**Background**
Children of eight and up like to drive a camera round corners and under furniture while they watch from another room. We need a palm-sized spy tank: a tracked toy that a phone app steers, with live video sent over its own Wi-Fi. The maker is a moulder of plastic toys. Cost matters a great deal, as this is a cheap toy.

**Goals**
- Drive at 0.2 m/s or more on hard floors, and spin on the spot.
- Clear a 5 mm door strip.
- Raise the camera by at least 15 mm on command, within 2 seconds. It looks level and ahead all the way, and stays up without power.
- Send video to a phone 10 m away indoors.
- Run for half an hour on a charge, at an average draw of 3 W from a 3.7 V supply.
- Recharge within 2.5 hours.
- Show lights at the front and rear.

**Constraints**
- 100,000 a year.
- At most 135 mm long, 110 mm wide and 70 mm high with the camera down, any aerial aside.
- At most 185 g.
- A child's hand will lean on the roof with 50 N, and will push the raised camera down. Neither may break anything.
- Dry indoor use, with dust and carpet fluff.
- The charging lead gives 5 V through a round plug of 2.5 x 0.7 mm.
- The battery may be reached only with a tool.
- Assembly is by hand, with screwdrivers and small bench presses. Drives must be tried before they go into the toy.
- The toolroom builds moulds with straight slides, but none that unscrew.

---

**What the floor and the child ask**

The hardest regular job for a tracked toy is turning on the spot, because the tracks scrub sideways. At the 185 g limit the tank weighs 1.8 N. With 82 mm of track on the floor and a friction of 0.8, the scrubbing moment is 0.8 x 1.8 x 82 / 4 = 30 N mm. The tracks run 82 mm apart, so each must pull about 0.36 N. The other loads are the 50 N hand, which may land over one wheel, and the child who pushes the camera down while the lift holds it up.

**Finding room for three drives**

The hull is 61 mm wide between the wheels, and everything has to share it. I put one closed gearbox along each rear flank, the camera lift between them, the cell on the floor in front, and the control board face down above the cell. A small power board with the switch and charging socket lies in the nose.

For the supply I consider a round 18650 cell, which is cheap and would run for hours. It weighs about 45 g against 12 g for a flat pouch cell, and would bring the 165 g tank to 198 g. The pouch cell, 38 x 25 x 7.5 mm and 450 mAh, holds 3.7 x 0.45 = 1.67 Wh, or 33 minutes at 3 W.

**Tracks that can turn**

Each track has its own small brushed motor, which gives 0.25 mN m at 12,000 rpm. Three gear stages would give 30:1. At 72 per cent efficiency that is 5.4 mN m, or 0.29 N at the tread's 18.5 mm radius, which is too little to spin. A fourth stage makes it 90:1, and at 65 per cent I get over 14 mN m, or about 0.79 N. The wheel turns at 133 rpm and moves 27 track pitches of about 4 mm each turn, so the tank does 0.24 m/s.

The gears are module 0.5, moulded in acetal and nylon by turns, so that unlike plastics meet at every mesh. A stalled motor gives up to 1 x 90 x 0.65 = 58 mN m at the output gear. That is 7.8 N on teeth that share 1.8 mm of width, or about 29 MPa with a form factor of 0.3. Nylon bears that for short stalls. A 1 ohm shunt limits the current further, and the firmware stops a stalled motor.

The wheel is a drum with a separate face. The elastomer track is moulded for 79.2 mm centres and stretched over drums 82 mm apart. The face is then cemented on and becomes the outer flange. The drum's 3.15 mm bore presses onto the 3.2 mm driven axle and runs freely on the 3 mm front pin, so one mould makes all four drums.

If the whole 50 N lands on one front wheel, the pin bends over 9.7 mm: 50 x 9.7 / 2.65 = 183 MPa. The rear axle is loaded 12.4 mm out from its gearbox: 50 x 12.4 / 3.22 = 193 MPa. Drawn mild steel takes both. The front pin I have hardened as well, for falls onto a wheel that I can't put a figure to.

**A head that rises and still looks ahead**

A vertical slide is the obvious lift. For 15 mm of rise it needs about as much again in overlap, so a 30 mm column under the head, just where the cell and control board lie. A single swinging arm reaches back to the free space between the gearboxes instead. With 33 mm between pivots it must swing 29 degrees for 15 mm, and the camera would tilt with it. A 60 degree lens sees at most 30 degrees below its axis, so the horizon would sit on the picture's edge. I therefore add a second link above the arm, and the parallelogram keeps the head level.

The arm swings from 11 to 47 degrees: 33 x (sin 47 - sin 11) = 17.8 mm of rise. The four pivots have 0.06 mm of play each. With the two levers about 7 mm apart, that could let the head nod by about 2 degrees, so a small torsion spring holds the play to one side.

Head and arm weigh about 13 g, which asks for 0.13 N x 32 mm = 4 mN m. A spur train can be driven back, so I don't trust it to hold the head without power, and the first stage is a worm with a lead angle of 4.8 degrees. It holds as long as friction stays above about 0.08. The whole train is 24 x 3 x 3.6 x 5.6 = 1,451:1. At 7,500 rpm the arm moves 31 degrees a second, or 1.2 s a stroke, with about 25 mN m, of which some 20 are left for stiff leads and the spring.

With a worm that can't be driven back, a child's push would break teeth. A face clutch behind the arm's pinion slips at an estimated 55 mN m, about 2 N at the head. It also ends each stroke, since there are no limit switches and the firmware only times the motor. When the head is down, two pads on the deck take a hand placed over them: 25 N on a 3 mm pad is 3.5 MPa.

**Skins, lamps and radio**

At 100,000 a year every plastic piece is injection moulded. Shell, chassis and head are ABS, with walls of 1.3 to 1.5 mm drafted for a straight pull, and straight slides where nose, tail and flanks need them. The amber lenses are polystyrene and hold their LEDs. Motors, camera, Wi-Fi module, connectors and screws are bought.

An aerial inside would lie among motors, cell and boards. I use a bought hinged stick on the rear deck, which snaps in from above, with its thin coax led along the right flank.

The leads for camera and head lamps lie in grooves in the arm's sides. Forks grip them in the head and on the arm, so the hinge flexes only slack loops.

**Putting it together, and opening it again**

The front drums are pinned to the empty chassis. Each gearbox is built from its case outward, greased, shut and tried, then screwed in, followed by the cell and power board. The lift, with the head already on it, is built on the left half of its own case. It drops through the deck and hangs on two wings under the rear cover's screws.

Lamps, lift, camera and aerial are plugged in while the shell lies upside down. Only the supply and the two track motors connect top to chassis. Four screws from below close the hull, then the pods, tracks and wheel faces go on. The same four screws open it to change the cell. A worn track is harder, because the wheel faces are cemented.

**Against the brief**

- Size: met, 121 x 97 x 61 mm with the head down. Folded back, the aerial reaches some 44 mm past the tail.
- Mass: met, 165 g.
- Speed and spin: met by calculation, 0.24 m/s and 0.79 N against 0.36 N a track. Grip on carpet is to be tested.
- Clearance: met, 6.1 mm under the switch's knob, the hull's lowest point. Climbing onto the strip is to be tested.
- Camera: met, 17.8 mm in 1.2 s, level throughout. Holding without power rests on the worm's friction and is to be tested with grease; if the head sinks, the worm needs a smaller lead angle.
- Video at 10 m: to be tested.
- Running time: not shown. The rated capacity gives 33 minutes, but 3 W draws 0.81 A, or 1.8 C, at which a small cell gives less. The maker's discharge curve must show 1.5 Wh at that current. An aged cell will fall short; whether the half hour must hold for one is a question to the buyer, and if so the cell must grow.
- Charging: met by calculation. 450 mAh at 270 mA is 1.7 hours, and about 2 with the taper.
- Lights: met, two at each end and two in the head.
- Hand on the roof: axles and pads hold by calculation; the shell, the plastic seats and a hand on the head's nose, ahead of the pads, are to be tested. The roof is highest near that nose, so a flat hand lands there first, and the deck's strength under it must be worked out before release.
- Raised head pushed down: the clutch slips first, by estimate, with 55 / 14 = 3.9 N or about 11 MPa on the arm's teeth. The slip torque is to be measured. The clutch's wear is to be tested, as it also ratchets at the ends of travel.
- Dust: the gearboxes are closed but not sealed, and the lift's case is open at the top, so fluff in both is to be tested.
- Charging plug: met, a matching socket is underneath.
- Battery behind a tool: met, four screws.
- Hand assembly and drives tried first: met, since each gearbox and the lift is a complete unit.
- Moulds: met. The worm's mould parts along its axis, so nothing unscrews.
- Cost: not costed. Bought parts, moulds and hand work have yet to be priced.

design.py (build123d, millimetres) builds the pieces and their assembly, and ends with product, the parts list, where each made piece names the folder of its shop programs. Its other words: bodies: what moves as one, the first standing still; joins: how the copies of a body hold; joints: a tree, each at 0 in the pose drawn; holds_by: the pair that keeps a setting, or hand, or load; stops: copies that meet at the end of a range; loops: pins that close a linkage; couples: gears, screws, belts and cables; rolls: how it runs on the floor; springs: their two ends; cables: drawn only; order: each copy with the way it comes from, and how far; show: about six seconds of the product at work; along: threaded on before the wire is fixed; yearly: how many are made in a year; spec: the ratings, loads, sizes and flows of such a product; drives: what moves each axis; tools: tool points with their payload. Part 1 of 3:

FILE: design.py
"""Mini Wi-Fi camera tank. The nose points to -y, the tank's left side is +x."""
import functools
import math

from build123d import *


# ---- Moulding
WALL, THIN, RIB = 1.5, 1.3, 1.1
DRAFT = 0.7
CORNER_R, ROOT_R = 0.6, 0.4  # inside corners between walls, and at the roots of ribs and bosses
LEAN = math.tan(math.radians(1))

# ---- Tapping screws: shank, pilot hole, clearance hole and boss
SCREW, PILOT, CLEAR, BOSS = 2, 1.6, 2.3, 4.1
SMALL_SCREW, SMALL_PILOT, SMALL_CLEAR, SMALL_BOSS = 1.7, 1.35, 2, 3.6
SCREW_WELL, SCREW_WELL_OUT = 4.2, 6.4

# ---- Running gear
WHEELBASE, AXLE_Z = 82, 18.5
FRONT_Y, REAR_Y = -WHEELBASE / 2, WHEELBASE / 2
WHEEL_X, WHEEL_WIDTH, DRUM_WIDTH = 32, 16.5, 13.4
RIM_R, RIM_OPEN_R, DRUM_BORE_R, SPIGOT = 17.5, 13, 14.2, 3
BAND_WIDTH, FLANGE_WIDTH, SERRATIONS = 3.3, 1, 90
SPOKES, HUB_R, HUB_CAP_R, SPOKE_BACK_Z = 6, 5.2, 3.3, 13.6
SPOKE_ANGLES = {FRONT_Y: 25, REAR_Y: 12}
TRACK_X, TRACK_WIDTH, TRACK_EDGE = 36.6, 8.5, 1
TRACK_SEAT_R, TRACK_IN_R, TRACK_OUT_R = 15.6, 16.7, 18.15
SPROCKET_TEETH, RUN_TEETH = 27, 20
TRACK_CENTRES = WHEELBASE - 2.8  # as moulded: the wheels stretch it by 2 per cent, to about 1.2 N
AXLE_D, AXLE_X, AXLE_LENGTH, AXLE_HOLE, DRUM_HUB = 3.2, 15, 27, 3.15, 10
IDLER_D, IDLER_X, IDLER_LENGTH, IDLER_HEAD, PIN_CHAMFER = 3, 20.2, 22, (5, 1), 0.3

# ---- Hull: its centre line (y, z) from the nose over the deck to the tail, and how it falls away to the flanks
HULL_HALF, SKIRT_Z, SEAM_Z, SIDE_Y = 30.5, 11.8, 22, 50.5
HULL_LINE = [(-59.5, 4), (-59.35, 11), (-59.2, 18), (-58.6, 24), (-56.4, 29), (-52, 33.4), (-46, 37.2), (-38, 40.3), (-26, 42.6), (-12, 43.4),
             (4, 43), (20, 41.6), (34, 39.5), (44, 37), (52, 33.6), (56.8, 29.4), (58.7, 24), (59.2, 18), (59.35, 11), (59.5, 4)]
SHOULDER, END_CROWN, DECK_CROWN = 5.5, 2.6, 2.2
BONNET = [(-46, 3, 33.9, 37.1), (-45.4, 6.7, 34.1, 38.9), (-44, 11, 34.7, 40.6), (-41.6, 15, 35.7, 42), (-38.1, 18.5, 37, 43.1), (-33.7, 21.1, 38.3, 44),
          (-28.5, 22.8, 39.3, 44.6), (-22, 23.8, 40, 44.9), (-14, 24.2, 40.2, 44.8), (-6, 24.2, 39.8, 44.2), (2, 23.8, 39, 42.9), (9, 23, 38, 40.8)]  # y, half width, foot, top
CREASE = [(29.7, -33, 35.4), (29.3, -24, 37.5), (29.1, -12, 38.5), (29.15, 0, 38.3), (29.3, 12, 37.2), (29.5, 23, 35.6), (29.7, 35, 33.5)]  # the foot of a fine step in each shoulder
BUMPER_Z, LINE_WIDTH, LINE_DEPTH = 19.5, 0.4, 0.18
WELL_Z, HEAD_REST, HEAD_REST_D = 41.6, (15, 0), 3
RAMP_FOOT_Z = WELL_Z + 0.05
SLOT_HALF, SLOT_Y, SLOT_FLOOR_Z, SLOT_OPEN_Y = 5.8, -23, 38.3, -10
GROOVE_R, GROOVE_HALF = 2.6, 14.8
FRONT_LAMP = [(11.6, 22.6), (13, 25.7), (16, 27.5), (21.6, 28.6), (27, 28.6), (26.1, 25.8), (25.6, 22.6), (18.5, 22.4)]  # x, z: ends and middles of arcs
REAR_LAMP = [(9.5, 26.6), (14.5, 30), (22.4, 30.8), (23.2, 28.3), (21, 26.3), (15, 25.7)]
FRONT_LED, REAR_LED, LED_HOLE, LAMP_BACK_Y = (19.5, -49.5, 25.6), (17, 48.6, 28.6), 3.06, 49.6
GRILLE_Z, GRILLE_HEIGHT, GRILLE_HALVES, GRILLE_Y, GRILLE_TILT, GRILLE_PEGS = SKIRT_Z, 12.6, (6.8, 8.8), -59, 3, (4.5, 9)
VENT = [(12.3, 13.7), (24, 13.5), (23.1, 16.5), (12, 16.3)]
EXHAUST_AT, EXHAUST_SIZE, EXHAUST_Y = (16, 14.4), (13, 3.6), 60.2
POD_LINE = [(-19.1, 0), (-15.5, 8.2), (-3, 9.2), (18, 2.9)]  # nose, cheek, crown, tail
POD_X, POD_DEPTH, POD_Z, POD_TILT, POD_PEGS, POD_PEG_D = 30.35, 8.5, 18.9, -6, (-9, 7), 2.6

# ---- Turret: points on its foot and on its upper edge, from the nose round to the tail; its roof (y, z); the sloping joint behind the head
TURRET = [((0, -28.7, 46), (0, -20.7, 60)), ((8.4, -26.7, 46), (7.1, -19.4, 59.7)), ((15.5, -20.6, 46), (13, -14.7, 59)), ((19.9, -11, 46), (17.1, -6.5, 57.5)),
          ((21.4, 1, 46), (19, 3, 55.5)), ((21.7, 13, 42), (19.1, 14, 53)), ((19.5, 25, 41), (17.6, 25, 50)), ((15.7, 36, 39), (14.6, 36, 44.5)),
          ((10.6, 46, 36), (10, 45.7, 39)), ((4.8, 54.4, 32), (4.7, 54, 34)), ((0, 56.8, 31), (0, 56.4, 33))]
ROOF_LINE = [(-36, 60.6), (-22, 60.9), (-8, 60.4), (6, 58.8), (24, 54.1), (38, 46.8), (48, 40), (57, 32.6), (66, 23)]
ROOF_CROWN, ROOF_EDGE = 2.2, 1.1
RAMP_Y, RAMP_ANGLE, RAMP_GAP, TAIL_FOOT_Z = 10.5, 38, 0.4, 29.6
RAMP_EDGE = [(20.45, RAMP_Y + 0.8), (18.7, 16.8), (14.3, 28)]  # x, y: the ramp's plate ends inside the black wall
HEAD_Z, HEAD_SEAM_Z, BAND_WALL = 42, 46, 1.4
LENS_Z, LENS_HOLE, LENS_D, EYE_X, EYE_Z, EYE_HOLE, BULKHEAD_Y = 53, 8, 7, 8.8, 53.6, 4.8, -16.8
FACE_PANEL, FACE_CORNER = [(13.4, 40), (12.4, 57.6)], 4  # x, z
HEAD_SCREW, HEAD_SCREW_Z, CAMERA_HOLDER = (13.3, 3), 48, 8.5
LAMP_FORK, CAMERA_FORK, FORK_GAP = (12, -15), (2, -15), 1  # they grip the head's leads

# ---- Antenna
ANTENNA_AT, ANTENNA_LEAN = (-23, 42.8, 39.5), 8
ANTENNA_LENGTH, ANTENNA_D, ANTENNA_TIP_D, ANTENNA_RINGS = 61.7, 7.4, 5.4, (51, 52.7)
ANTENNA_FOOT, ANTENNA_SEAT_Z, ANTENNA_FLOOR, KNUCKLE_SHOULDER, FORK_HALF = (8, 8.6), 34, -3.3, (3.2, 4.4), 2.2
ANTENNA_STEM, ANTENNA_BARB, ANTENNA_PANEL = 5, 0.4, 1.8  # its snap-in foot
ANTENNA_GRIP, ANTENNA_LUG, ANTENNA_RELIEF = 3.8, 3.2, (6.2, 1.4)  # the depth of seat and lugs, the lugs' width, and the recess that frees the prongs' roots
BARB_WIDTH, BARB_LENGTH, BARB_ROOM = 2.4, 1.3, 0.15

# ---- Gears, all
MODULE, SHIFT, BACKLASH = 0.5, 0.3, 0.1
PINION, WHEEL, MOTOR_PINION = 10, 30, 9
GEAR_PIN, GEAR_BORE, GEAR_HUB, GEAR_PIN_CHAMFER = 1.5, 1.65, 3.4, 0.15
CLOSE_SEAT, FREE_SEAT = 0.04, 0.16  # play of the pins' free ends: one seat locates a case's second half, the others take up the mouldings' scatter
GATE_LAND, THRUST_BORE, THRUST_D, THRUST_HEIGHT = 0.25, 2.9, 3.8, 0.5  # a hub's gated end runs on a ring of the case, inside which the gate's vestige turns free
MOTOR_SHAFT, MOTOR_BORE = 1, 0.99  # the shafts are knurled
STAGE = MODULE * (PINION + WHEEL) / 2

# ---- Track gearbox, 90:1: x from the tank's middle, y from the rear axle
CLUSTER_Y = [-3 * STAGE, -2 * STAGE, -STAGE]
MOTOR_Y = CLUSTER_Y[0] - MODULE * (MOTOR_PINION + WHEEL) / 2
BOX_IN, BOX_SPLIT, BOX_OUT, BOX_R, BOX_WALL, END_PLAY = 16.3, 21, 26.3, 8.2, 1.4, 0.2
CLUSTER_X, GEAR_WIDTH = [23.9, 21.6, 19.3], 1.8
MOTOR_X, MOTOR_SIZE, MOTOR_PINION_X, DRIVE_TAG = 22.2, (12, 10, 15), 23.5, 3.6
GEAR_PIN_X, GEAR_PIN_LENGTH, SEAT_PLAY = 14.7, 12.7, 0.3
BOX_SCREWS, BOX_DOWELS, EAR = [(18, -49), (11.4, -10.5)], [(13, -49), (11.4, -5.5)], 1.8  # x, y: they hold the gearbox in the chassis
DOWEL_HOLE, DOWEL_SLOT = 1.5, 2.1
LID_SCREWS, LID_PEGS, LID_PEG_D = [(-5, 8.6), (-25, -8.6)], [(-5, -8.6), (-25, 8.6)], 1.5  # y, z from the axle: they hold its halves together
GEAR_X, BOX_ENDS, OUTPUT_Z, OUTPUT_HUB = BOX_IN + END_PLAY, (THRUST_HEIGHT, BOX_OUT - BOX_IN - 2 * END_PLAY), (0.2, 2.3), (5.9, 2.5)
DRIVE_WHEEL_Z = [(x - GEAR_X, x - GEAR_X + GEAR_WIDTH) for x in CLUSTER_X]

# ---- Lift, 1451:1: places are (y, z)
ARM_PIVOT, ARM_LENGTH, ARM_REST, ARM_SWING, LINK_OFFSET = (25.5, 36.5), 33, 11, 36, (4, 6)
ARM_HALF, ARM_HEIGHTS, ARM_CHANNEL, LINK_HALF, LINK_HEIGHTS = 5.2, (6, 3.2), (4.4, 24), 1.8, (2.6, 2.6)
LEAD_GRIP, LEAD_EXIT, SECTOR_X = 12, 19, 3.2
HUB_HALF, PIVOT_PIN, PIVOT_PLAY, PIVOT_HUB, ARM_HUB = 5.8, 2, 0.06, 4.4, 7.6
PIVOT_SEAT, HEAD_PIN_LENGTH, LINK_PIN_LENGTH, LIFT_PIN_SEAT = 8.2, 26, 16, 7.5
PIVOT_LENGTH, LIFT_PIN_LENGTH = 2 * PIVOT_SEAT - SEAT_PLAY, 2 * LIFT_PIN_SEAT - SEAT_PLAY
COIL_WIRE, COIL_R, COIL_TURNS, COIL_PITCH, COIL_X, COIL_LEGS, COIL_PRELOAD = 0.4, 2.6, 4, 0.45, 2.25, (8.7, 9.5), 45  # the head's torsion spring
COIL_PEG, COIL_PEG_D, COIL_RIB = 8, 1.4, 4.5  # how far from the link's pin its legs bear on the link and on the cap
COIL_PEG_X = ARM_HALF - 0.3  # the peg's tip: the leg stays under it wherever the coil lies along its hub
SECTOR, CLUTCH_WHEEL, WORM_WHEEL, SECTOR_TEETH = 56, 36, 24, 9
CLUTCH_WAY, IDLE_WAY, WORM_WAY = -48, 207.5, 166
SECTOR_START = CLUTCH_WAY - 1.5 * 360 / SECTOR
WORM_PITCH_R, WORM_TURNS, WORM_LEAD = 3, 4, math.pi * MODULE
WORM_LENGTH = (WORM_TURNS + 1) * WORM_LEAD
CASE_IN, CASE_Y, CASE_Z = 6, (8.2, 48), (9, 35)
LIFT_MOTOR_SIZE, LIFT_TAG = (10, 8, 15), 3
CASE_SCREWS, CASE_SCREW_X, CASE_RESTS = [(11.4, 12.2), (44.8, 12.2)], -5, (15, 38)
LIFT_ENDS, WORM_WHEEL_Z, IDLE_WHEEL_Z = (END_PLAY - CASE_IN, CASE_IN - END_PLAY), (-1, 1), (-5.6, -3.8)
LIFT_CLUSTER_ENDS = (LIFT_ENDS[0], LIFT_ENDS[1] - THRUST_HEIGHT)
CLUTCH_SHANK, CLUTCH_FLANGE_X, DETENTS, DETENT_HEIGHT, DETENT_RADII = 3.6, 2, 20, 0.4, (2.5, 3.8)
SPRING_LENGTH, SPRING_D, SPRING_WIRE = 4, 5.4, 0.4
CLUTCH_WHEEL_X = CLUTCH_FLANGE_X - GEAR_WIDTH
COLLAR_X = CLUTCH_WHEEL_X - SPRING_LENGTH
WING_X, WING_Y, WING_Z, WING_PEG, WING_PEG_D = 15.2, (22.3, 32), (41.4, 43), (12.5, 24), 1.4  # the case hangs on the deck by two wings


def toward(start, length, angle):
    return start[0] + length * math.cos(math.radians(angle)), start[1] + length * math.sin(math.radians(angle))


HEAD_PIVOT = toward(ARM_PIVOT, ARM_LENGTH, 180 - ARM_REST)
LINK_PIVOT, LINK_TIP = ((y + LINK_OFFSET[0], z + LINK_OFFSET[1]) for y, z in (ARM_PIVOT, HEAD_PIVOT))
CLUTCH_AT = toward(ARM_PIVOT, MODULE * (SECTOR + PINION) / 2, CLUTCH_WAY)
IDLE_AT = toward(CLUTCH_AT, MODULE * (CLUTCH_WHEEL + PINION) / 2, IDLE_WAY)
WORM_WHEEL_AT = toward(IDLE_AT, STAGE, WORM_WAY)
WORM_Z = WORM_WHEEL_AT[1] + MODULE * WORM_WHEEL / 2 + WORM_PITCH_R
WORM_Y = WORM_WHEEL_AT[0] - WORM_LENGTH / 2
COIL_START = math.degrees(math.acos((COIL_R + (COIL_PEG_D + COIL_WIRE) / 2) / COIL_PEG)) - ARM_REST
COIL_ANGLE = 360 * COIL_TURNS + 90 - COIL_START

# ---- Chassis and electrics, all
FLOOR_Z, TUB_WALL, TUB_HALF, PAN_Z = 6.5, 1.4, 30.3, 12.8
HULL_SCREWS, HULL_SCREW_Z = [(23.6, -29.5), (11.2, 42.5)], 28.5
COVER_SCREW, COVER_SCREW_Z = (12.5, 28.5), 38
CELL_SIZE, CELL_Y, TAPE = (38, 25, 7.5), -25, 0.5
BOARD_T, BOARD_HOLE = 1, 2.2
MAIN_SIZE, MAIN_AT, MAIN_SCREW, MAIN_REST = (51, 31), (0, -26.5, 31.5), (22.6, -6), (22, 14.4)  # it hangs face down in the shell, with its own y toward the nose
POWER_SIZE, POWER_AT, POWER_SCREW = (36, 13), (0, -46.5, 14), (15, 0)
SWITCH_AT, SWITCH_TRAVEL, JACK_AT = (-6, 3), 2, (6.5, 3)
VIDEO_HEADERS, VIDEO_PITCH, VIDEO_ROW = {"power": 4, "data": 3}, 2, -4  # poles: they differ, so the module goes in one way round only
VIDEO_SIZE, VIDEO_STAND, VIDEO_TOP, VIDEO_PINS, CAMERA_SOCKET, COAX_SOCKET = (35, 21), 2.5, 3.5, 16, (-10, -7), (-14.5, -1)
PLUG_PITCH, PLUG_TOP = 1.25, 5.7  # Molex PicoBlade, for the lamps and the camera
MOTOR_PITCH, MOTOR_TOP = 1.5, 5.6  # JST ZH, for the motors
POWER_PITCH, POWER_TOP = 2, 8  # JST PH, for the supply
COAX_TAIL, COAX_HEIGHT = 3, 1.7  # Hirose U.FL
LAMP_SOCKETS = {"left front": (17, 13), "right front": (-17, 13), "left rear": (15, -13), "right rear": (-15, -13), "left head": (8, -13), "right head": (-8, -13)}
MOTOR_SOCKETS = {"left": (9.3, 13), "right": (-9.3, 13), "lift": (0, -13)}
SUPPLY_SOCKET = (0, 13)
POWER_SOCKETS = {"output": (-8.5, -3.5), "cell": (8.5, -3.5)}


def on_main(at, height=0):
    """The place in the tank of a point on the control board, that high over its face."""
    return MAIN_AT[0] + at[0], MAIN_AT[1] - at[1], MAIN_AT[2] - BOARD_T - height


def on_power(at, height=0):
    """The same for the power board."""
    return POWER_AT[0] + at[0], POWER_AT[1] + at[1], POWER_AT[2] + BOARD_T + height


# ======== Plain solids

def block(x, y, z):
    """A box between pairs of limits."""
    return Solid.make_box(*(abs(b - a) for a, b in (x, y, z)), Plane((min(x), min(y), min(z))))


def rod(start, end, d, end_d=None):
    """A cylinder or cone from start to end."""
    way = Vector(end) - Vector(start)
    plane = Plane(start, z_dir=way)
    return Solid.make_cone(d / 2, end_d / 2, way.length, plane) if end_d else Solid.make_cylinder(d / 2, way.length, plane)


def peg(tip, root, d):
    """A drafted round, d across at its tip."""
    return rod(tip, root, d, d + 2 * math.dist(tip, root) * math.tan(math.radians(DRAFT)))


def post(at, tip, root, d):
    """An upright drafted round at (x, y)."""
    return peg((*at, tip), (*at, root), d)


def pilot(at, mouth, floor, d):
    """An upright drafted hole for a tapping screw."""
    return rod((*at, mouth), (*at, floor), d + 0.06, d + 0.06 - 0.02 * abs(mouth - floor))


def seat(at, mouth, floor, d):
    """An upright blind seat for a pin, with its lead-in."""
    lead_in = mouth + math.copysign(0.3, floor - mouth)
    return [rod((*at, mouth), (*at, floor), d), rod((*at, mouth), (*at, lead_in), d + 0.5, d)]


def fin(x, y, tip, root, draft=DRAFT):
    """An upright drafted rib between pairs of limits, which hold at its tip."""
    (x0, x1), (y0, y1), more = sorted(x), sorted(y), abs(tip - root) * math.tan(math.radians(draft))
    return Solid.make_loft([Wire.make_polygon([(x0 - m, y0 - m, z), (x1 + m, y0 - m, z), (x1 + m, y1 + m, z), (x0 - m, y1 + m, z)])
                            for z, m in ((tip, 0), (root, more))], True)


def across(points, x):
    """A side outline (y, z), drawn out between two values of x."""
    return Solid.extrude(Face(Wire.make_polygon([(x[0], *p) for p in points])), (x[1] - x[0], 0, 0))


def notch(at, x, width, top):
    """A U-shaped seat for a pin along x at (y, z), open upward."""
    (y, z), r = at, width / 2
    flare = r + (top - z) * LEAN
    sides = Wire.make_polygon([(x[0], y - r, z), (x[0], y - flare, top), (x[0], y + flare, top), (x[0], y + r, z)], False)
    arc = Edge.make_three_point_arc((x[0], y + r, z), (x[0], y, z - r), (x[0], y - r, z))
    return Solid.extrude(Face(Wire([*sides.edges(), arc])), (x[1] - x[0], 0, 0))


def roots(part, z):
    """The edges round the ribs and bosses that stand free on a floor at that height."""
    floors = part.faces().filter_by(Plane.XY).filter_by_position(Axis.Z, z - 0.001, z + 0.001)
    return [edge for floor in floors for wire in floor.inner_wires() for edge in wire.edges()]


def both(*places):
    """Places on the left, and their mirror images on the right."""
    return [(side * x, *rest) for x, *rest in places for side in (1, -1)]


def curve(points, steps=None, closed=False):
    return Edge.make_spline([Vector(p) for p in points], periodic=closed, parameters=steps)


def lengths(points):
    run = [0]
    for a, b in zip(points, points[1:]):
        run.append(run[-1] + math.dist(a, b))
    return run


# ======== The skin. An inset gives the same shape that much further in.

@functools.cache
def hull(inset=0.0):
    """Side profiles, lofted from flank to flank."""
    run, foot = lengths(HULL_LINE), HULL_LINE[0][1]
    line = curve([(0, y, z) for y, z in HULL_LINE], run)
    ways = [line.tangent_at(line.param_at_point((0, y, z))) for y, z in HULL_LINE]
    profile = [(y + inset * way.Z, z - inset * (way.Y if z > foot else 1)) for (y, z), way in zip(HULL_LINE, ways)]
    reach, height = max(y for y, z in HULL_LINE), max(z for y, z in HULL_LINE) - foot
    half, r = HULL_HALF - inset, SHOULDER - inset
    stations = [((half - r) * k / 8, 0) for k in range(8)]
    stations += [(half - r + r * math.sin(a), r - r * math.cos(a)) for a in map(math.radians, (0, 24, 46, 66, 85))]
    sections = []
    for x, roll in [(-x, roll) for x, roll in stations[:0:-1]] + stations:
        back, down = (crown * (x / half) ** 2 + roll for crown in (END_CROWN, DECK_CROWN))
        points = [(y * (1 - back / reach), z - down * max(z - foot, 0) / height) for y, z in profile]
        points = [(x * (1 - (z - SKIRT_Z) * LEAN / half), y, z) for y, z in points]
        sections.append(Wire([curve(points, run), Edge.make_line(points[-1], points[0])]))
    return Solid.make_loft(sections)


@functools.cache
def bonnet(inset=0.0):
    """The raised horseshoe in front of the turret: arches with rolled edges, whose feet lie inside the hull."""
    arch = [(1, 0), (0.998, 0.19), (0.98, 0.41), (0.91, 0.65), (0.76, 0.85), (0.51, 0.96), (0, 1)]
    arch += [(-u, v) for u, v in arch[-2::-1]]
    steps, sections = lengths([(24 * u, 6 * v) for u, v in arch]), []
    for k, (y, half, foot, top) in enumerate(BONNET):
        y, half, foot, top = y + inset * max(0, 1 - k / 6), half - inset * min(1, (k + 1) / 6), foot - inset, top - inset * min(1, (k + 4) / 7)
        points = [(half * u, y, foot + (top - foot) * v) for u, v in arch]
        sections.append(Wire([curve(points, steps), Edge.make_line(points[-1], points[0])]))
    return Solid.make_loft(sections)


def turret_ring(z, inset=0.0, level=None):
    """The turret's outline at height z, laid at that level."""
    points = [Vector(foot) + (Vector(edge) - Vector(foot)) * ((z - foot[2]) / (edge[2] - foot[2])) for foot, edge in TURRET]
    points += [Vector(-p.X, p.Y, p.Z) for p in points[-2:0:-1]]
    inward = [Vector(0, 0, 1).cross(points[(k + 1) % len(points)] - points[k - 1]).normalized() for k in range(len(points))]
    points = [p + way * inset + Vector(0, 0, (level or z) - z) for p, way in zip(points, inward)]
    start = len(TURRET) - 1
    return Wire([curve(points[start:] + points[:start], list(range(len(points) + 1)), True)])


@functools.cache
def turret(inset=0.0):
    """The leaning wall round the head and the fairing."""
    return Solid.make_loft([turret_ring(z, inset) for z in (27, 63)], True)


@functools.cache
def roof(drop=0.0):
    """All that lies under the turret's domed top."""
    sections = []
    for x in (-32, 0, 32):
        points = [(x, y, z - drop - ROOF_CROWN * (x / 19) ** 2) for y, z in ROOF_LINE]
        base = Wire.make_polygon([points[-1], (x, points[-1][1], 10), (x, points[0][1], 10), points[0]], False)
        sections.append(Wire([curve(points, lengths(ROOF_LINE)), *base.edges()]))
    return Solid.make_loft(sections)


@functools.cache
def turret_body():
    """Head and fairing as one, with the roof's rolled edge."""
    body = (turret() & roof()).solid()
    return body.fillet(ROOF_EDGE, body.faces().sort_by(Axis.Z)[-1].edges())


def behind_ramp(gap=0.0):
    """All that lies behind and under the sloping joint."""
    return block((-60, 60), (-90, 90), (-70, -gap)).moved(Location((0, RAMP_Y, WELL_Z), (RAMP_ANGLE, 0, 0)))


@functools.cache
def deck(inset=0.0):
    """Hull and bonnet, less the well for the head, the trough for its arm and the groove for its hinge."""
    well = Solid.make_loft([turret_ring(HEAD_SEAM_Z, -gap - inset, z) for gap, z in ((0.25, WELL_Z - inset), (0.8, 48))], True)
    trough = fin((-SLOT_HALF - inset, SLOT_HALF + inset), (SLOT_Y - inset, HEAD_PIVOT[0] + GROOVE_R + 1.5), SLOT_FLOOR_Z - inset, 48, 1)
    groove = rod((-GROOVE_HALF - inset, *HEAD_PIVOT), (GROOVE_HALF + inset, *HEAD_PIVOT), 2 * (GROOVE_R + inset))
    return hull(inset).fuse(bonnet(inset)).cut(well).cut(trough, groove)


def under_skirt():
    """All that lies under the shell's rim, which steps up over the chassis' sides."""
    side = [(80, 0), (80, SKIRT_Z), (SIDE_Y + 0.5, SKIRT_Z), (SIDE_Y + 0.1, SEAM_Z)]
    return across(side + [(-y, z) for y, z in side[::-1]], (-60, 60))


def lift_opening():
    """The way through the deck for the lift's case, which goes in from above, and for the head's leads; the fairing hides it."""
    side = CASE_IN + THIN + 0.4
    steps = [(SLOT_HALF, SLOT_OPEN_Y), (side, CASE_Y[0] - 0.4), (11, 13.5), (PIVOT_SEAT + 1.2, 21.5), (LIFT_PIN_SEAT + 1.1, 33), (side, 40), (0, CASE_Y[1] + 0.4)]
    half = [(x, y) for (x, start), (_, end) in zip(steps, steps[1:]) for y in (start, end)]
    face = Face(Wire.make_polygon([(x, y, 32) for x, y in half + [(-x, y) for x, y in half[::-1]]]))
    return Solid.extrude_taper(face, (0, 0, 16), -DRAFT)


def body_lines():
    """The fine crease along each shoulder, and the bumper's line across the nose."""
    crease = Solid.make_loft([Wire.make_polygon([(x, y, z), (x + 2, y, z), (x - 0.1, y, z + 2)]) for x, y, z in CREASE])
    bumper = block((-27, 27), (-62, -53), (BUMPER_Z - LINE_WIDTH / 2, BUMPER_Z + LINE_WIDTH / 2))
    return [crease, crease.mirror(Plane.YZ), bumper.cut(hull(LINE_DEPTH))]


def lamp_window(outline, way, grow=0.0):
    """A lamp's outline on the left side, drawn out through the nose (way -1) or the tail (way 1)."""
    points = [(x, way * 48, z) for x, z in outline + outline[:1]]
    wire = Wire([Edge.make_three_point_arc(*points[k:k + 3]) for k in range(0, len(outline), 2)])
    return Solid.extrude(Face(wire.offset_2d(grow) if grow else wire), (0, way * 14, 0))


def lamp_windows(outline, way):
    return [lamp_window(outline, way), lamp_window(outline, way).mirror(Plane.YZ)]


GRILLE_PLACE = Location((0, GRILLE_Y, GRILLE_Z), (90 - GRILLE_TILT, 0, 0))


def grille_outline(grow=0.0):
    low, high = GRILLE_HALVES
    face = Face(Wire.make_polygon([(-low - grow, -grow), (low + grow, -grow), (high + grow, GRILLE_HEIGHT + grow), (-high - grow, GRILLE_HEIGHT + grow)]))
    return face.fillet_2d(max(1.4 + grow, 0.3), face.vertices().sort_by(Axis.Y)[2:])


def grille_holes():
    centres = [(GRILLE_PLACE * Pos(0, up, -0.5)).position for up in GRILLE_PEGS]
    return [rod((0, -62, c.Z), (0, -55, c.Z), 1.9) for c in centres]


def vent_cuts():
    """A shallow panel low in the nose on each side, with three slats sunk in it."""
    outline = Solid.extrude(Face(Wire.make_polygon([(x, -62, z) for x, z in VENT])), (0, 6, 0))
    face = Location((18, -58.3, 15), (0, 0, 6))
    cuts = [outline & block((-9, 9), (-4, 0.25), (-3, 3)).moved(face)]
    cuts += [block((13, 22.6), (-62, -56), (z - 0.25, z + 0.25)) & block((-9, 9), (-4, 0.5), (-3, 3)).moved(face) for z in (14.2, 15, 15.8)]
    return [c.solid() for c in cuts] + [c.solid().mirror(Plane.YZ) for c in cuts]


def antenna_seat(inset=0.0):
    x, y = (size / 2 + 0.1 + inset for size in ANTENNA_FOOT)
    seat = fin((-x, x), (-y, y), ANTENNA_SEAT_Z - ANTENNA_PANEL * inset, 42, 1)
    return seat.moved(Location(ANTENNA_AT[:2]))


def antenna_lugs():
    """Stand under the seat on both sides of its hole: the foot's long prongs catch under them, and the coax leaves between them."""
    tip, root = ANTENNA_SEAT_Z - ANTENNA_GRIP, ANTENNA_SEAT_Z - ANTENNA_PANEL + 0.2
    lugs = post((0, 0), tip, root, ANTENNA_STEM + 2 * THIN) & fin((-ANTENNA_STEM, ANTENNA_STEM), (-ANTENNA_LUG / 2, ANTENNA_LUG / 2), tip, root)
    return lugs.moved(Location(ANTENNA_AT[:2]))


# ======== Hull pieces

def make_shell():
    with BuildPart() as shell:
        add(deck())
        add(deck(WALL), mode=Mode.SUBTRACT)
        add(under_skirt(), mode=Mode.SUBTRACT)
        add(body_lines(), mode=Mode.SUBTRACT)
        add([post(at, HEAD_Z - 0.02, WELL_Z - 0.5, HEAD_REST_D) for at in both(HEAD_REST)])
        # Bosses for the hull's screws; bosses and rests for the control board
        inside = hull(WALL / 2)
        add([post(at, HULL_SCREW_Z, 45, BOSS) & inside for at in both(*HULL_SCREWS)])
        add([pilot(at, HULL_SCREW_Z, HULL_SCREW_Z + depth, PILOT) for place, depth in zip(HULL_SCREWS, (10, 7)) for at in both(place)], mode=Mode.SUBTRACT)
        for at in both(on_main(MAIN_SCREW)[:2]):
            add(post(at, MAIN_AT[2], 45, SMALL_BOSS) & inside)
            add(pilot(at, MAIN_AT[2], MAIN_AT[2] + 8.5, SMALL_PILOT), mode=Mode.SUBTRACT)
        add([fin((x - 2, x + 2), (y - RIB / 2, y + RIB / 2), MAIN_AT[2], 45) & inside for x, y in both(on_main(MAIN_REST)[:2])])
        # Pads and pegs for the wings of the lift's case, which the rear cover's screws clamp
        add([post(at, z, 40, 4.6) for at in both(COVER_SCREW) for z in (COVER_SCREW_Z, WING_Z[0])])
        add([post(at, z, 40, d) for at in both(WING_PEG) for z, d in ((WING_Z[0], 2.6), (WING_Z[1] - 0.3, WING_PEG_D))])
        add([rod((*at, WING_Z[1] - 0.3), (*at, WING_Z[1]), WING_PEG_D, WING_PEG_D - 0.6) for at in both(WING_PEG)])
        add([rod((*at, 34), (*at, 44), CLEAR) for at in both(COVER_SCREW)], mode=Mode.SUBTRACT)
        add(lift_opening(), mode=Mode.SUBTRACT)
        for side in (1, -1):  # tabs that close the axles' notches, and bear on the axles when a hand leans on the tank
            add(fin((side * (TUB_HALF - TUB_WALL + 0.1), side * (TUB_HALF - 0.15)), (REAR_Y - AXLE_D / 2, REAR_Y + AXLE_D / 2), AXLE_Z + AXLE_D / 2 + 0.25, SEAM_Z + 0.3))
        # Antenna seat
        add(antenna_seat(1) & inside)
        add(antenna_seat(), mode=Mode.SUBTRACT)
        add(antenna_lugs())
        add(rod((*ANTENNA_AT[:2], 29), (*ANTENNA_AT[:2], 36), ANTENNA_STEM + 0.1), mode=Mode.SUBTRACT)
        # Nose
        add(lamp_windows(FRONT_LAMP, -1), mode=Mode.SUBTRACT)
        add(Solid.extrude(grille_outline(0.1).moved(GRILLE_PLACE), (0, -3, 0)), mode=Mode.SUBTRACT)
        add(grille_holes(), mode=Mode.SUBTRACT)
        add(vent_cuts(), mode=Mode.SUBTRACT)
        # Tail
        add(lamp_windows(REAR_LAMP, 1), mode=Mode.SUBTRACT)
        with BuildSketch(Plane.XZ.offset(-EXHAUST_Y)):
            with Locations(*both(EXHAUST_AT)):
                SlotOverall(*EXHAUST_SIZE)
        extrude(amount=EXHAUST_Y - 57.5)
        with BuildSketch(Plane.XZ.offset(-EXHAUST_Y)):
            with Locations(*both(EXHAUST_AT)):
                SlotOverall(*(size - 2 for size in EXHAUST_SIZE))
        extrude(amount=1.6, mode=Mode.SUBTRACT)
    return shell.part


def led_bore(led, way):
    mouth, way = Vector(led), Vector(0, way, 0)
    return rod(mouth, mouth + way * 3, LED_HOLE).fuse(rod(mouth + way * 3, mouth + way * 4.4, LED_HOLE, 1.9))


def lens(outline, led, way):
    """A lamp lens for the left side: flush outside, with a flange behind the wall and a socket for a 3 mm LED."""
    x, y, z = led
    with BuildPart() as part:
        add(lamp_window(outline, way, -0.06) & hull())
        add(lamp_window(outline, way, 0.9) & block((0, 26), (-70, 70), (SEAM_Z, 40)) & hull(WALL + 0.05))
        add(hull(WALL + 1), mode=Mode.SUBTRACT)
        add(block((0, 40), (0, way * LAMP_BACK_Y), (0, 50)), mode=Mode.SUBTRACT)
        add(peg(led, (x, way * 60, z), 4.7) & hull(WALL + 0.5))
        add(led_bore(led, way), mode=Mode.SUBTRACT)
    return part.part


@functools.cache
def make_left_front_lens():
    return lens(FRONT_LAMP, FRONT_LED, -1)


@functools.cache
def make_left_rear_lens():
    return lens(REAR_LAMP, REAR_LED, 1)


def make_right_front_lens():
    with BuildPart() as part:
        add(make_left_front_lens())
        mirror(about=Plane.YZ, mode=Mode.REPLACE)
    return part.part


def make_right_rear_lens():
    with BuildPart() as part:
        add(make_left_rear_lens())
        mirror(about=Plane.YZ, mode=Mode.REPLACE)
    return part.part


def make_grille():
    """A double frame round a mesh, over two slatted windows."""
    frame, panel, sunk, cell, rows, bar = 1.4, 1.2, 0.2, (2, 1.3), (5, 6, 5), 6.4
    window, slats = (4.2, 3.6), 3
    with BuildPart() as grille:
        extrude(grille_outline(), frame, dir=(0, 0, 1))
        extrude(grille_outline(-0.7).moved(Pos(0, 0, panel)), 1, dir=(0, 0, 1), mode=Mode.SUBTRACT)
        with BuildSketch(Plane.XY.offset(panel)):
            add(grille_outline(-1.1))
            add(grille_outline(-1.6), mode=Mode.SUBTRACT)
            with Locations((0, bar)):
                Rectangle(2 * window[0] + 1.6, 0.5)
        extrude(amount=frame - panel)
        with BuildSketch(Plane.XY.offset(panel)):
            with Locations([((k - (count - 1) / 2) * cell[0], bar + (row + 0.9) * cell[1]) for row, count in enumerate(rows) for k in range(count)]):
                Rectangle(cell[0] - 0.5, cell[1] - 0.5)
            with Locations(*both((window[0] / 2 + 0.3, bar - window[1] / 2 - 0.5))):
                with GridLocations(0, window[1] / slats, 1, slats):
                    Rectangle(window[0], window[1] / slats - 0.5)
        extrude(amount=-sunk, mode=Mode.SUBTRACT)
        with Locations([(0, up) for up in GRILLE_PEGS]):
            Cylinder(0.85, 1.6, align=(Align.CENTER, Align.CENTER, Align.MAX))
    return grille.part


@functools.cache
def pod_form(inset=0.0):
    """A teardrop of arcs, with draft and a rolled edge."""
    nose, cheek, crown, tail = ((x + u * inset, y + v * inset) for (x, y), (u, v) in zip(POD_LINE, ((1, 0), (0.9, -0.8), (0, -1), (-1, -0.65))))
    low = lambda point: (point[0], -point[1])
    with BuildPart() as form:
        with BuildSketch() as outline:
            with BuildLine():
                ThreePointArc(low(cheek), nose, cheek)
                ThreePointArc(cheek, crown, tail)
                Line(tail, low(tail))
                ThreePointArc(low(tail), low(crown), low(cheek))
            make_face()
            fillet(outline.vertices().sort_by(Axis.X)[:2], 6 - inset)
            fillet(outline.vertices().sort_by(Axis.X)[-2:], 2.4 - inset)
        extrude(amount=POD_DEPTH - inset)
        draft(form.faces().filter_by(Plane.XY, reverse=True), Plane.XY, 3)
        fillet(form.faces().sort_by(Axis.Z)[-1].edges(), CORNER_R if inset else 1)
    return form.part


def make_side_pod():
    with BuildPart() as pod:
        add(pod_form())
        add(pod_form(THIN), mode=Mode.SUBTRACT)
        for u in POD_PEGS:  # sockets for the chassis' pegs
            add(post((u, 0), 0.2, POD_DEPTH - 0.5, POD_PEG_D + 2))
        fillet(roots(pod.part, POD_DEPTH - THIN), ROOT_R)
        for u in POD_PEGS:
            add([rod((u, 0, 0), (u, 0, 3), POD_PEG_D + 0.08), post((u, 0), POD_DEPTH - THIN, 3, POD_PEG_D - 0.3)], mode=Mode.SUBTRACT)
    return pod.part


def pod_place(side):
    tilt = math.radians(POD_TILT)
    return Location(Plane((side * POD_X, 0, POD_Z), x_dir=(0, math.cos(tilt), math.sin(tilt)), z_dir=(side, 0, 0)))


@functools.cache
def tub_form(inset=0.0):
    """A channel flush with the shell's flanks, and a lower pan whose ends rise and tuck inside the nose and the tail."""
    x, y, bow, z = 28.4 - inset, 54.9 - inset, 57.5 - inset, FLOOR_Z + inset
    with BuildPart() as form:
        with BuildSketch(Plane.XY.offset(PAN_Z + inset)):
            with BuildLine():
                ThreePointArc((-x, -y), (0, -bow), (x, -y))
                Line((x, -y), (x, y))
                ThreePointArc((x, y), (0, bow), (-x, y))
                Line((-x, y), (-x, -y))
            fillet(make_face().vertices(), 4.5 - inset)
        extrude(amount=-8, taper=1)
        with BuildSketch(Plane.XY.offset(SEAM_Z + inset)):
            Rectangle(2 * (TUB_HALF - inset), 2 * (SIDE_Y - 0.1 - inset))
        extrude(amount=-18, taper=1)
        with BuildSketch(Plane.YZ):
            with BuildLine():
                floor = Line((-47, z), (47, z))
                rear = TangentArc(floor @ 1, (60, z + 6), tangent=(1, 0))
                front = TangentArc(floor @ 0, (-60, z + 6), tangent=(-1, 0))
                Polyline(rear @ 1, (60, 40), (-60, 40), front @ 1)
            make_face()
        extrude(amount=40, both=True, mode=Mode.INTERSECT)
        for side in (1, -1):
            corner = [(side * (TUB_HALF - 2.2 - 0.4 * inset), z), (side * (TUB_HALF + 2 - 0.4 * inset), z + 4.2), (side * (TUB_HALF + 2), z - 1)]
            add(Solid.extrude(Face(Wire.make_polygon([(u, -70, v) for u, v in corner])), (0, 140, 0)), mode=Mode.SUBTRACT)
    return form.part


def tub_mouth():
    """Opens the channel's ends above the pan."""
    half = TUB_HALF - TUB_WALL - 0.3
    return fin((-half, half), (-70, 70), PAN_Z, 30, 1)


def idler_holes():
    hole, lead_in = seat((0, 0), WHEEL_X - 0.8, IDLER_X, IDLER_D - 0.035)
    return [hole.fuse(lead_in).moved(Location((0, FRONT_Y, AXLE_Z), (0, side * 90, 0))) for side in (1, -1)]


def make_chassis():
    floor, inner = FLOOR_Z + TUB_WALL, TUB_HALF - TUB_WALL
    root, ear_z, inside = floor - 0.2, AXLE_Z - EAR / 2, tub_form(TUB_WALL / 2)
    with BuildPart() as tub:
        add(tub_form())
        add(tub_form(TUB_WALL), mode=Mode.SUBTRACT)
        add(tub_mouth(), mode=Mode.SUBTRACT)
        # Screw wells, with a collar that locates the shell's bosses
        for at in both(*HULL_SCREWS):
            add(post(at, HULL_SCREW_Z + 0.8, root, SCREW_WELL_OUT - 0.1))
            add([post(at, HULL_SCREW_Z - THIN, 0, SCREW_WELL), rod((*at, 0), (*at, 40), CLEAR)], mode=Mode.SUBTRACT)
            add(rod((*at, HULL_SCREW_Z), (*at, HULL_SCREW_Z + 1), BOSS + 0.15, BOSS + 0.5), mode=Mode.SUBTRACT)
        # Bosses and dowels for the gearboxes, rests for the lift unit, notches for the axles
        for x, y in both(*BOX_SCREWS):
            add(post((x, REAR_Y + y), ear_z, root, BOSS))
            add(pilot((x, REAR_Y + y), ear_z, floor, PILOT), mode=Mode.SUBTRACT)
        for x, y in both(*BOX_DOWELS):
            add([post((x, REAR_Y + y), ear_z, root, 2.2), rod((x, REAR_Y + y, ear_z), (x, REAR_Y + y, ear_z + EAR), 1.4),
                 rod((x, REAR_Y + y, ear_z + EAR), (x, REAR_Y + y, ear_z + EAR + 0.4), 1.4, 0.8)])
        add([fin((-5.5, 5.5), (y, y + RIB), CASE_Z[0] - 0.05, root) for y in CASE_RESTS])
        add([notch((REAR_Y, AXLE_Z), (x, x * 1.2), AXLE_D + 0.6, SEAM_Z + 1) for x in (inner - 1, 1 - inner)], mode=Mode.SUBTRACT)
        for side in (1, -1):
            # A web, a pad and a boss for the idler's pin, tied to the floor and the flank
            add(fin((side * (IDLER_X - 0.8), side * (IDLER_X + 2.2)), (FRONT_Y - 3, FRONT_Y + 3), AXLE_Z + 3, root))
            add(fin((side * (inner - 1), side * (inner + 0.2)), (FRONT_Y - 3, FRONT_Y + 3), AXLE_Z + 3, root) & inside)
            add(fin((side * (IDLER_X + 1), side * (inner - 0.5)), (FRONT_Y - RIB / 2, FRONT_Y + RIB / 2), AXLE_Z - 2.5, root) & inside)
            add(peg((side * (WHEEL_X - 0.8), FRONT_Y, AXLE_Z), (side * (inner + 0.5), FRONT_Y, AXLE_Z), 6))
            # Pegs for the side pod, and a tab that keeps the shell's flank in line
            add([rod((0, 0, -0.7), (0, 0, 2.7), POD_PEG_D).moved(pod_place(side) * Pos(u, 0)) for u in POD_PEGS])
            add(fin((side * (inner - 1.8), side * (inner - 0.25)), (-13, -13 + RIB), SEAM_Z + 2, SEAM_Z - 1))
            add(fin((side * (inner - 1.9), side * (inner + 0.3)), (-13.1, -12.9 + RIB), SEAM_Z - 0.5, root) & inside)
        add(idler_holes(), mode=Mode.SUBTRACT)
        # The cell's pocket and the power board's posts
        for way in (1, -1):
            y = CELL_Y + way * (CELL_SIZE[1] / 2 + 0.3)
            add(fin((-12, 12), (y, y + way * RIB), floor + 3, root))
        for at in both(on_power(POWER_SCREW)[:2]):
            add(post(at, POWER_AT[2], root, SMALL_BOSS))
            add(pilot(at, POWER_AT[2], floor, SMALL_PILOT), mode=Mode.SUBTRACT)
        # Openings for the switch's knob and the charging plug
        with BuildSketch(Plane.XY.offset(FLOOR_Z)):
            with Locations(on_power(SWITCH_AT)[:2]):
                RectangleRounded(SWITCH_TRAVEL + 4.5, 3.2, 0.6)
            with Locations(on_power(JACK_AT)[:2]):
                Circle(2.35)
        extrude(amount=TUB_WALL, mode=Mode.SUBTRACT)
    return tub.part


# ======== Turret pieces

def ramp_plate():
    """The sloping plate that the head comes down on, with stock above it."""
    with BuildPart() as plate:
        with BuildSketch(Plane.XY.offset(RAMP_FOOT_Z)):
            with BuildLine():
                edges = [ThreePointArc([(side * x, y) for x, y in RAMP_EDGE]) for side in (1, -1)]
                for end in (0, 1):
                    Line(edges[0] @ end, edges[1] @ end)
            make_face()
        extrude(amount=20, dir=(0, 0, 1))
        add(behind_ramp(THIN), mode=Mode.SUBTRACT)
    return plate.part


def make_rear_cover():
    with BuildPart() as cover:
        add(turret_body())
        add(behind_ramp(), mode=Mode.INTERSECT)
        add(roof(WALL).cut(ramp_plate()), mode=Mode.SUBTRACT)
        add(block((-SLOT_HALF, SLOT_HALF), (0, 24.2), (30, 60)), mode=Mode.SUBTRACT)  # for the arm and the link
        for at in both(COVER_SCREW):
            add(post(at, WING_Z[1], 60, BOSS) & roof(WALL / 2))
            add(pilot(at, WING_Z[1], WING_Z[1] + 5.8, PILOT), mode=Mode.SUBTRACT)
    return cover.part


def make_turret_base():
    with BuildPart() as base:
        add(turret())
        add(turret(THIN) & block((-30, 30), (-40, 50), (0, 70)), mode=Mode.SUBTRACT)
        add(behind_ramp(), mode=Mode.INTERSECT)
        add(roof(WALL + 0.03), mode=Mode.INTERSECT)
        add(hull().moved(Pos(0, 0, 0.04)), mode=Mode.SUBTRACT)
        add([block((-30, 30), (-50, RAMP_EDGE[0][1]), (0, 70)), block((-30, 30), (50, 70), (0, TAIL_FOOT_Z))], mode=Mode.SUBTRACT)
    return base.part


def head_holes():
    """The bores for the camera and the head's two lamps, through the face and the bulkhead behind it."""
    holes = []
    for x, z, mouth, seat in [(0, LENS_Z, LENS_HOLE, LENS_D + 0.06)] + both((EYE_X, EYE_Z, EYE_HOLE, LED_HOLE)):
        holes.append(rod((x, -34, z), (x, BULKHEAD_Y - THIN - 0.15, z), mouth + 0.4, mouth).fuse(rod((x, -30, z), (x, BULKHEAD_Y + 1, z), seat)))
    return holes


def face_seam():
    """The seam round the panel that the camera and the lamps look through."""
    outline = Face(Wire.make_polygon([(x, -34, z) for x, z in FACE_PANEL + [(-x, z) for x, z in FACE_PANEL[::-1]]]))
    outline = outline.fillet_2d(FACE_CORNER, outline.vertices().sort_by(Axis.Z)[2:]).outer_wire()
    return Solid.extrude(Face(outline.offset_2d(0.3), [outline]), (0, 22, 0)).cut(turret(0.15))


def camera_rib(side):
    """Two of these take the camera's square holder between them and keep its horizon level."""
    x, y = CAMERA_HOLDER / 2 + 0.01, BULKHEAD_Y + 2.4
    plan = lambda gap, z: Wire.make_polygon([(side * u, v, z) for u, v in (
        (x + gap, BULKHEAD_Y - 0.5), (x + gap, y - 0.4 - gap), (x + gap + 0.4, y - gap), (x + 1.3 - gap, y - gap), (x + 1.3 - gap, BULKHEAD_Y - 0.5))])
    return Solid.make_loft([plan(0.08, LENS_Z - 4.5), plan(-0.04, LENS_Z + 9)], True)


def make_head_housing():
    with BuildPart() as housing:
        add(turret())
        add(turret(BAND_WALL), mode=Mode.SUBTRACT)
        add(fin((-22, 22), (BULKHEAD_Y - THIN + 0.1, BULKHEAD_Y - 0.1), LENS_Z - 5, 62) & turret(BAND_WALL / 2))
        add([camera_rib(side) for side in (1, -1)])
        add(roof(WALL + 0.03), mode=Mode.INTERSECT)
        add([behind_ramp(-RAMP_GAP), block((-40, 40), (-50, 70), (0, HEAD_SEAM_Z))], mode=Mode.SUBTRACT)
        add(head_holes(), mode=Mode.SUBTRACT)
        add(face_seam(), mode=Mode.SUBTRACT)
    return housing.part


def make_head_cap():
    with BuildPart() as cap:
        add(turret_body())
        add(roof(WALL), mode=Mode.SUBTRACT)
        add(behind_ramp(-RAMP_GAP), mode=Mode.SUBTRACT)
        for side in (1, -1):  # ribs that keep the two hinge pins in their seats
            x = (side * 6.9, side * 8)
            add(fin(x, (HEAD_PIVOT[0] - 2, HEAD_PIVOT[0] + 0.9), HEAD_PIVOT[1] + PIVOT_PIN / 2 + PIVOT_PLAY, 62, 0.55) & roof(WALL / 2))
            add(fin((side * 6.95, side * 7.95), (HEAD_PIVOT[0], LINK_TIP[0] + 1.8), LINK_TIP[1] + PIVOT_PIN / 2 + PIVOT_PLAY, 62, 0.55) & roof(WALL / 2 + 0.1))
        y = LINK_TIP[0] - COIL_RIB  # the rib that winds the head's spring up as the cap goes on
        add(fin((COIL_X + 0.7, 7.2), (y, y + RIB), LINK_TIP[1] + COIL_R + COIL_WIRE / 2, 62, 0.55) & roof(WALL / 2 + 0.2))
        for x, y in both(HEAD_SCREW):  # screw bosses, each on a rib
            add(post((x, y), HEAD_SCREW_Z, 62, SMALL_BOSS) & roof(WALL / 2))
            add(fin((x - 0.5, x + 0.5), (y - 8, y + 8), HEAD_SCREW_Z + 1.3, 62, 0.55) & roof(WALL / 2 + 0.1))
            add(pilot((x, y), HEAD_SCREW_Z, HEAD_SCREW_Z + 8.4, SMALL_PILOT), mode=Mode.SUBTRACT)
    return cap.part


@functools.cache
def head_pan(inset=0.0):
    """The head's underside, tucked in below its widest line."""
    rings = [(3 + 0.5 * inset, HEAD_Z + inset), (0.6 + inset, HEAD_Z + 1.7 + 0.5 * inset), (inset, HEAD_SEAM_Z + 0.1 * inset)]
    return Solid.make_loft([turret_ring(HEAD_SEAM_Z, tuck, z) for tuck, z in rings], True).cut(behind_ramp(-RAMP_GAP - inset))

def make_head_floor():
    """Its inside is."""
    root = HEAD_Z + THIN - 0.2
    with BuildPart() as floor:
        add(head_pan())
        add(head_pan(THIN), mode=Mode.SUBTRACT)
        back = behind_ramp(-RAMP_GAP - THIN).cut(behind_ramp(-RAMP_GAP)) & block((-30, 30), (0, 40), (HEAD_SEAM_Z - 0.5, 60))
        add(back & turret(BAND_WALL + 0.1) & roof(WALL + 0.1))
        # Ribs that centre the housing
        for x, y in [((-0.5, 0.5), (-30, -24))] + [((side * 17, side * 23), (-3, -2)) for side in (1, -1)]:
            rib = fin(x, y, HEAD_SEAM_Z + 1.2, root)
            add([rib & head_pan(THIN / 2), rib & turret(BAND_WALL + 0.1) & block((-30, 30), (-40, 40), (HEAD_SEAM_Z - 0.5, 60))])
        # A trough for the arm's pin, saddles for the link's, and the slot that both swing in
        add(rod((0.3 - GROOVE_HALF, *HEAD_PIVOT), (GROOVE_HALF - 0.3, *HEAD_PIVOT), 2 * GROOVE_R - 0.6) & block((-20, 20), (-20, 0), (30, root)))
        pin_end = HEAD_PIN_LENGTH / 2 + 0.3
        for side in (1, -1):
            add(fin((side * (ARM_HALF + 0.3), side * (ARM_HALF + 2.3)), (LINK_TIP[0] - 2.7, LINK_TIP[0] + 3), LINK_TIP[1] + 0.9, root))
            # Ribs from the pins' seats to the screw's boss
            add(fin((side * (ARM_HALF + 0.5), side * (ARM_HALF + 0.5 + RIB)), (LINK_TIP[0], 8), HEAD_SEAM_Z - 0.6, root))
            add(fin((side * (pin_end + 0.2), side * (pin_end + 0.2 + RIB)), (-11, 9), HEAD_SCREW_Z - 0.5, root))
            add(fin((side * (ARM_HALF + 1), side * HEAD_SCREW[0]), (HEAD_SCREW[1] - RIB / 2, HEAD_SCREW[1] + RIB / 2), HEAD_SEAM_Z - 0.8, root))
        add([post(at, HEAD_SCREW_Z + 0.8, root, 5.8) for at in both(HEAD_SCREW)])
        for x, y in [*both(LAMP_FORK), CAMERA_FORK]:  # forks that keep the leads' pull off the lamps and the camera
            add([fin((x + side * (FORK_GAP / 2 + 0.03), x + side * (FORK_GAP / 2 + 1)), (y - 1, y + 1), HEAD_SEAM_Z + 0.4, root) for side in (1, -1)])
        fillet(roots(floor.part, HEAD_Z + THIN), ROOT_R)
        add([notch(HEAD_PIVOT, (-pin_end, pin_end), PIVOT_PIN + PIVOT_PLAY, 45), notch(LINK_TIP, (-9, 9), PIVOT_PIN + PIVOT_PLAY, 52)], mode=Mode.SUBTRACT)
        add(block((-ARM_HALF - 0.2, ARM_HALF + 0.2), (HEAD_PIVOT[0] - 2.7, 40), (30, 60)), mode=Mode.SUBTRACT)
        add(block((-HUB_HALF - 0.3, HUB_HALF + 0.3), (14, 40), (30, 60)), mode=Mode.SUBTRACT)
        for at in both(HEAD_SCREW):
            add([post(at, HEAD_SCREW_Z - THIN, 40, 3.6), rod((*at, 40), (*at, 52), SMALL_CLEAR)], mode=Mode.SUBTRACT)
            add(rod((*at, HEAD_SCREW_Z), (*at, HEAD_SCREW_Z + 1), SMALL_BOSS + 0.15, SMALL_BOSS + 0.5), mode=Mode.SUBTRACT)
    return floor.part


# ======== Wheels and tracks: z runs outward along the axle

def toothed(count, root_r, tip_r, root_width, tip_width):
    """A disc with straight-sided teeth."""
    tooth = [(root_r, -root_width), (tip_r, -tip_width), (tip_r, tip_width), (root_r, root_width)]
    return Face(Wire.make_polygon([toward((0, 0), r, 360 * k / count + math.degrees(w / 2 / r)) for k in range(count) for r, w in tooth]))


def make_wheel_drum():
    seat_z, web_z = BAND_WIDTH + FLANGE_WIDTH, BAND_WIDTH - 0.2
    with BuildPart() as drum:
        extrude(toothed(SERRATIONS, RIM_R - 0.6, RIM_R - 0.25, 0.85, 0.45).moved(Pos(0, 0, 0.4)), BAND_WIDTH - 0.4, dir=(0, 0, 1))
        with BuildSketch(Plane.XZ):
            Polygon((0, 0), (RIM_R - 1, 0), (RIM_R - 0.7, 0.4), (RIM_R - 0.7, BAND_WIDTH), (RIM_R, BAND_WIDTH), (RIM_R, seat_z), (TRACK_SEAT_R + 0.05, seat_z),
                    (TRACK_SEAT_R - 0.05, DRUM_WIDTH), (0, DRUM_WIDTH), align=None)
        revolve(axis=Axis.Z)
        with PolarLocations(0, SPROCKET_TEETH):  # sprocket ribs between the track's teeth
            add(fin((TRACK_SEAT_R - 0.5, TRACK_IN_R - 0.15), (-0.55, 0.55), DRUM_WIDTH - 0.8, seat_z))
        with BuildSketch(Plane.XZ) as cores:  # cored from both sides
            Polygon((0, 0), (RIM_R - 1.9, 0), (RIM_R - 2.1, web_z), (0, web_z), align=None)
            Polygon((0, seat_z), (DRUM_BORE_R - 0.1, seat_z), (DRUM_BORE_R, DRUM_WIDTH - SPIGOT), (DRUM_BORE_R, DRUM_WIDTH - 0.3), (DRUM_BORE_R + 0.3, DRUM_WIDTH),
                    (0, DRUM_WIDTH), align=None)
            fillet([v for v in cores.vertices() if v.X > HUB_R and web_z - 0.1 < v.Y < seat_z + 0.1], CORNER_R)
        revolve(axis=Axis.Z, mode=Mode.SUBTRACT)
        add([rod((0, 0, end), (0, 0, web), 5.6, 5.9) for end, web in ((-0.6, web_z), (DRUM_HUB, seat_z))])
        fillet(roots(drum.part, web_z) + roots(drum.part, seat_z), CORNER_R)
        with PolarLocations(0, SPOKES):  # gussets behind the web
            add(fin((2, 8), (-0.5, 0.5), 0.6, web_z + 0.1))
        add([rod((0, 0, -1), (0, 0, DRUM_WIDTH), AXLE_HOLE), rod((0, 0, -0.6), (0, 0, -0.3), AXLE_HOLE + 0.6, AXLE_HOLE)], mode=Mode.SUBTRACT)
    return drum.part


def dish(drop=0.0, more=0.0):
    """All that lies under the wheel's dished spokes and its hub."""
    line = [(0, 0), (RIM_OPEN_R + 0.5 + more, 0), (RIM_OPEN_R + 0.5 + more, 14.8 + 0.31 * more - drop), (HUB_R + 0.5, 12.4 - drop), (HUB_R - 0.7, 13.5 - drop), (0, 13.5 - drop)]
    return Solid.revolve(Face(Wire.make_polygon([(r, 0, z) for r, z in line])), 360, Axis.Z)


def spoke_window():
    half = math.pi / SPOKES
    edge = [(r * math.cos(half) + w / 2 * math.sin(half), r * math.sin(half) - w / 2 * math.cos(half)) for r, w in ((HUB_R + 0.4, 3.6), (8.3, 3.3), (16, 8))]
    face = Face(Wire.make_polygon([(x, -y) for x, y in edge] + edge[::-1]))
    return Solid.extrude(face.fillet_2d(0.9, face.vertices().sort_by(Axis.X)[:2]), (0, 0, 20))


def make_wheel_face():
    fork = Solid.extrude(Face(Wire.make_polygon([(7, -0.45), (RIM_OPEN_R + 1, -1.4), (RIM_OPEN_R + 1, 1.4), (7, 0.45)])), (0, 0, 20))
    with BuildPart() as face:
        add(dish())
        add(dish(1.5, 1), mode=Mode.SUBTRACT)
        with PolarLocations(0, SPOKES, 180 / SPOKES):
            add(spoke_window(), mode=Mode.SUBTRACT)
        with PolarLocations(0, SPOKES):
            add(fork.cut(dish(0.5, 1)), mode=Mode.SUBTRACT)
        with BuildSketch(Plane.XZ):
            with BuildLine():
                spigot, low = DRUM_BORE_R - 0.04, DRUM_WIDTH - SPIGOT + 0.2
                Polyline((RIM_R, WHEEL_WIDTH - 1), (RIM_R, DRUM_WIDTH), (RIM_R - 1.4, DRUM_WIDTH), (RIM_R - 1.55, WHEEL_WIDTH - 1.9), (spigot + 0.15, WHEEL_WIDTH - 1.9),
                         (spigot, DRUM_WIDTH), (spigot, low + 0.3), (spigot - 0.3, low), (RIM_OPEN_R + 0.3, low), (RIM_OPEN_R, SPOKE_BACK_Z), (RIM_OPEN_R + 0.05, WHEEL_WIDTH - 0.4),
                         (RIM_OPEN_R + 0.4, WHEEL_WIDTH), (RIM_OPEN_R + 1.9, WHEEL_WIDTH), (RIM_OPEN_R + 2.2, WHEEL_WIDTH - 0.4), (RIM_R - 0.6, WHEEL_WIDTH - 0.4))
                RadiusArc((RIM_R - 0.6, WHEEL_WIDTH - 0.4), (RIM_R, WHEEL_WIDTH - 1), 0.6)
            make_face()
            with BuildLine():
                Polyline((0, 14.6), (0, 13), (HUB_CAP_R, 13), (HUB_CAP_R, 14.1))
                TangentArc((0, 14.6), (HUB_CAP_R, 14.1), tangent=(1, 0))
            make_face()
        revolve(axis=Axis.Z)
    return face.part


def track_places():
    """Where the track's teeth stand, each with x pointing outward from the wheel's centre line."""
    pitch, step = TRACK_CENTRES / RUN_TEETH, 360 / SPROCKET_TEETH
    places = []
    for k in range(2 * RUN_TEETH + SPROCKET_TEETH):
        s = k + 0.5
        for way in (1, -1):
            if 0 <= s < RUN_TEETH:
                places.append(Location((way * (TRACK_CENTRES / 2 - s * pitch), 0), (0, 0, way * 90)))
            elif 0 <= s - RUN_TEETH < SPROCKET_TEETH / 2:
                places.append(Location((-way * TRACK_CENTRES / 2, 0), (0, 0, way * 90 + (s - RUN_TEETH) * step)))
            s -= RUN_TEETH + SPROCKET_TEETH / 2
    return places


def make_track():
    with BuildPart() as track:
        with BuildSketch():
            SlotCenterToCenter(TRACK_CENTRES, 2 * TRACK_OUT_R)
            SlotCenterToCenter(TRACK_CENTRES, 2 * TRACK_IN_R, mode=Mode.SUBTRACT)
            with Locations(track_places()):
                Polygon((TRACK_OUT_R - 0.3, -1.5), (AXLE_Z, -1.2), (AXLE_Z, 1.2), (TRACK_OUT_R - 0.3, 1.5), align=None)
        extrude(amount=TRACK_WIDTH)
        with BuildSketch(Plane.XY.offset(TRACK_EDGE)):  # teeth, which the drum's ribs drive and its flanges guide
            with Locations(track_places()):
                Polygon((TRACK_SEAT_R, -0.7), (TRACK_IN_R + 0.2, -1.05), (TRACK_IN_R + 0.2, 1.05), (TRACK_SEAT_R, 0.7), align=None)
        extrude(amount=TRACK_WIDTH - 2 * TRACK_EDGE)
    return track.part


# ======== Steel pins

def plain_pin(d, length, point=PIN_CHAMFER):
    with BuildPart() as pin:
        Cylinder(d / 2, length, align=(Align.CENTER, Align.CENTER, Align.MIN))
        chamfer(pin.edges().filter_by(GeomType.CIRCLE), point)
    return pin.part


def make_axle():
    """Knurled under the output gear and the wheel."""
    return plain_pin(AXLE_D, AXLE_LENGTH)


def make_head_pin():
    """Knurled in its middle, where the arm grips it."""
    return plain_pin(PIVOT_PIN, HEAD_PIN_LENGTH)
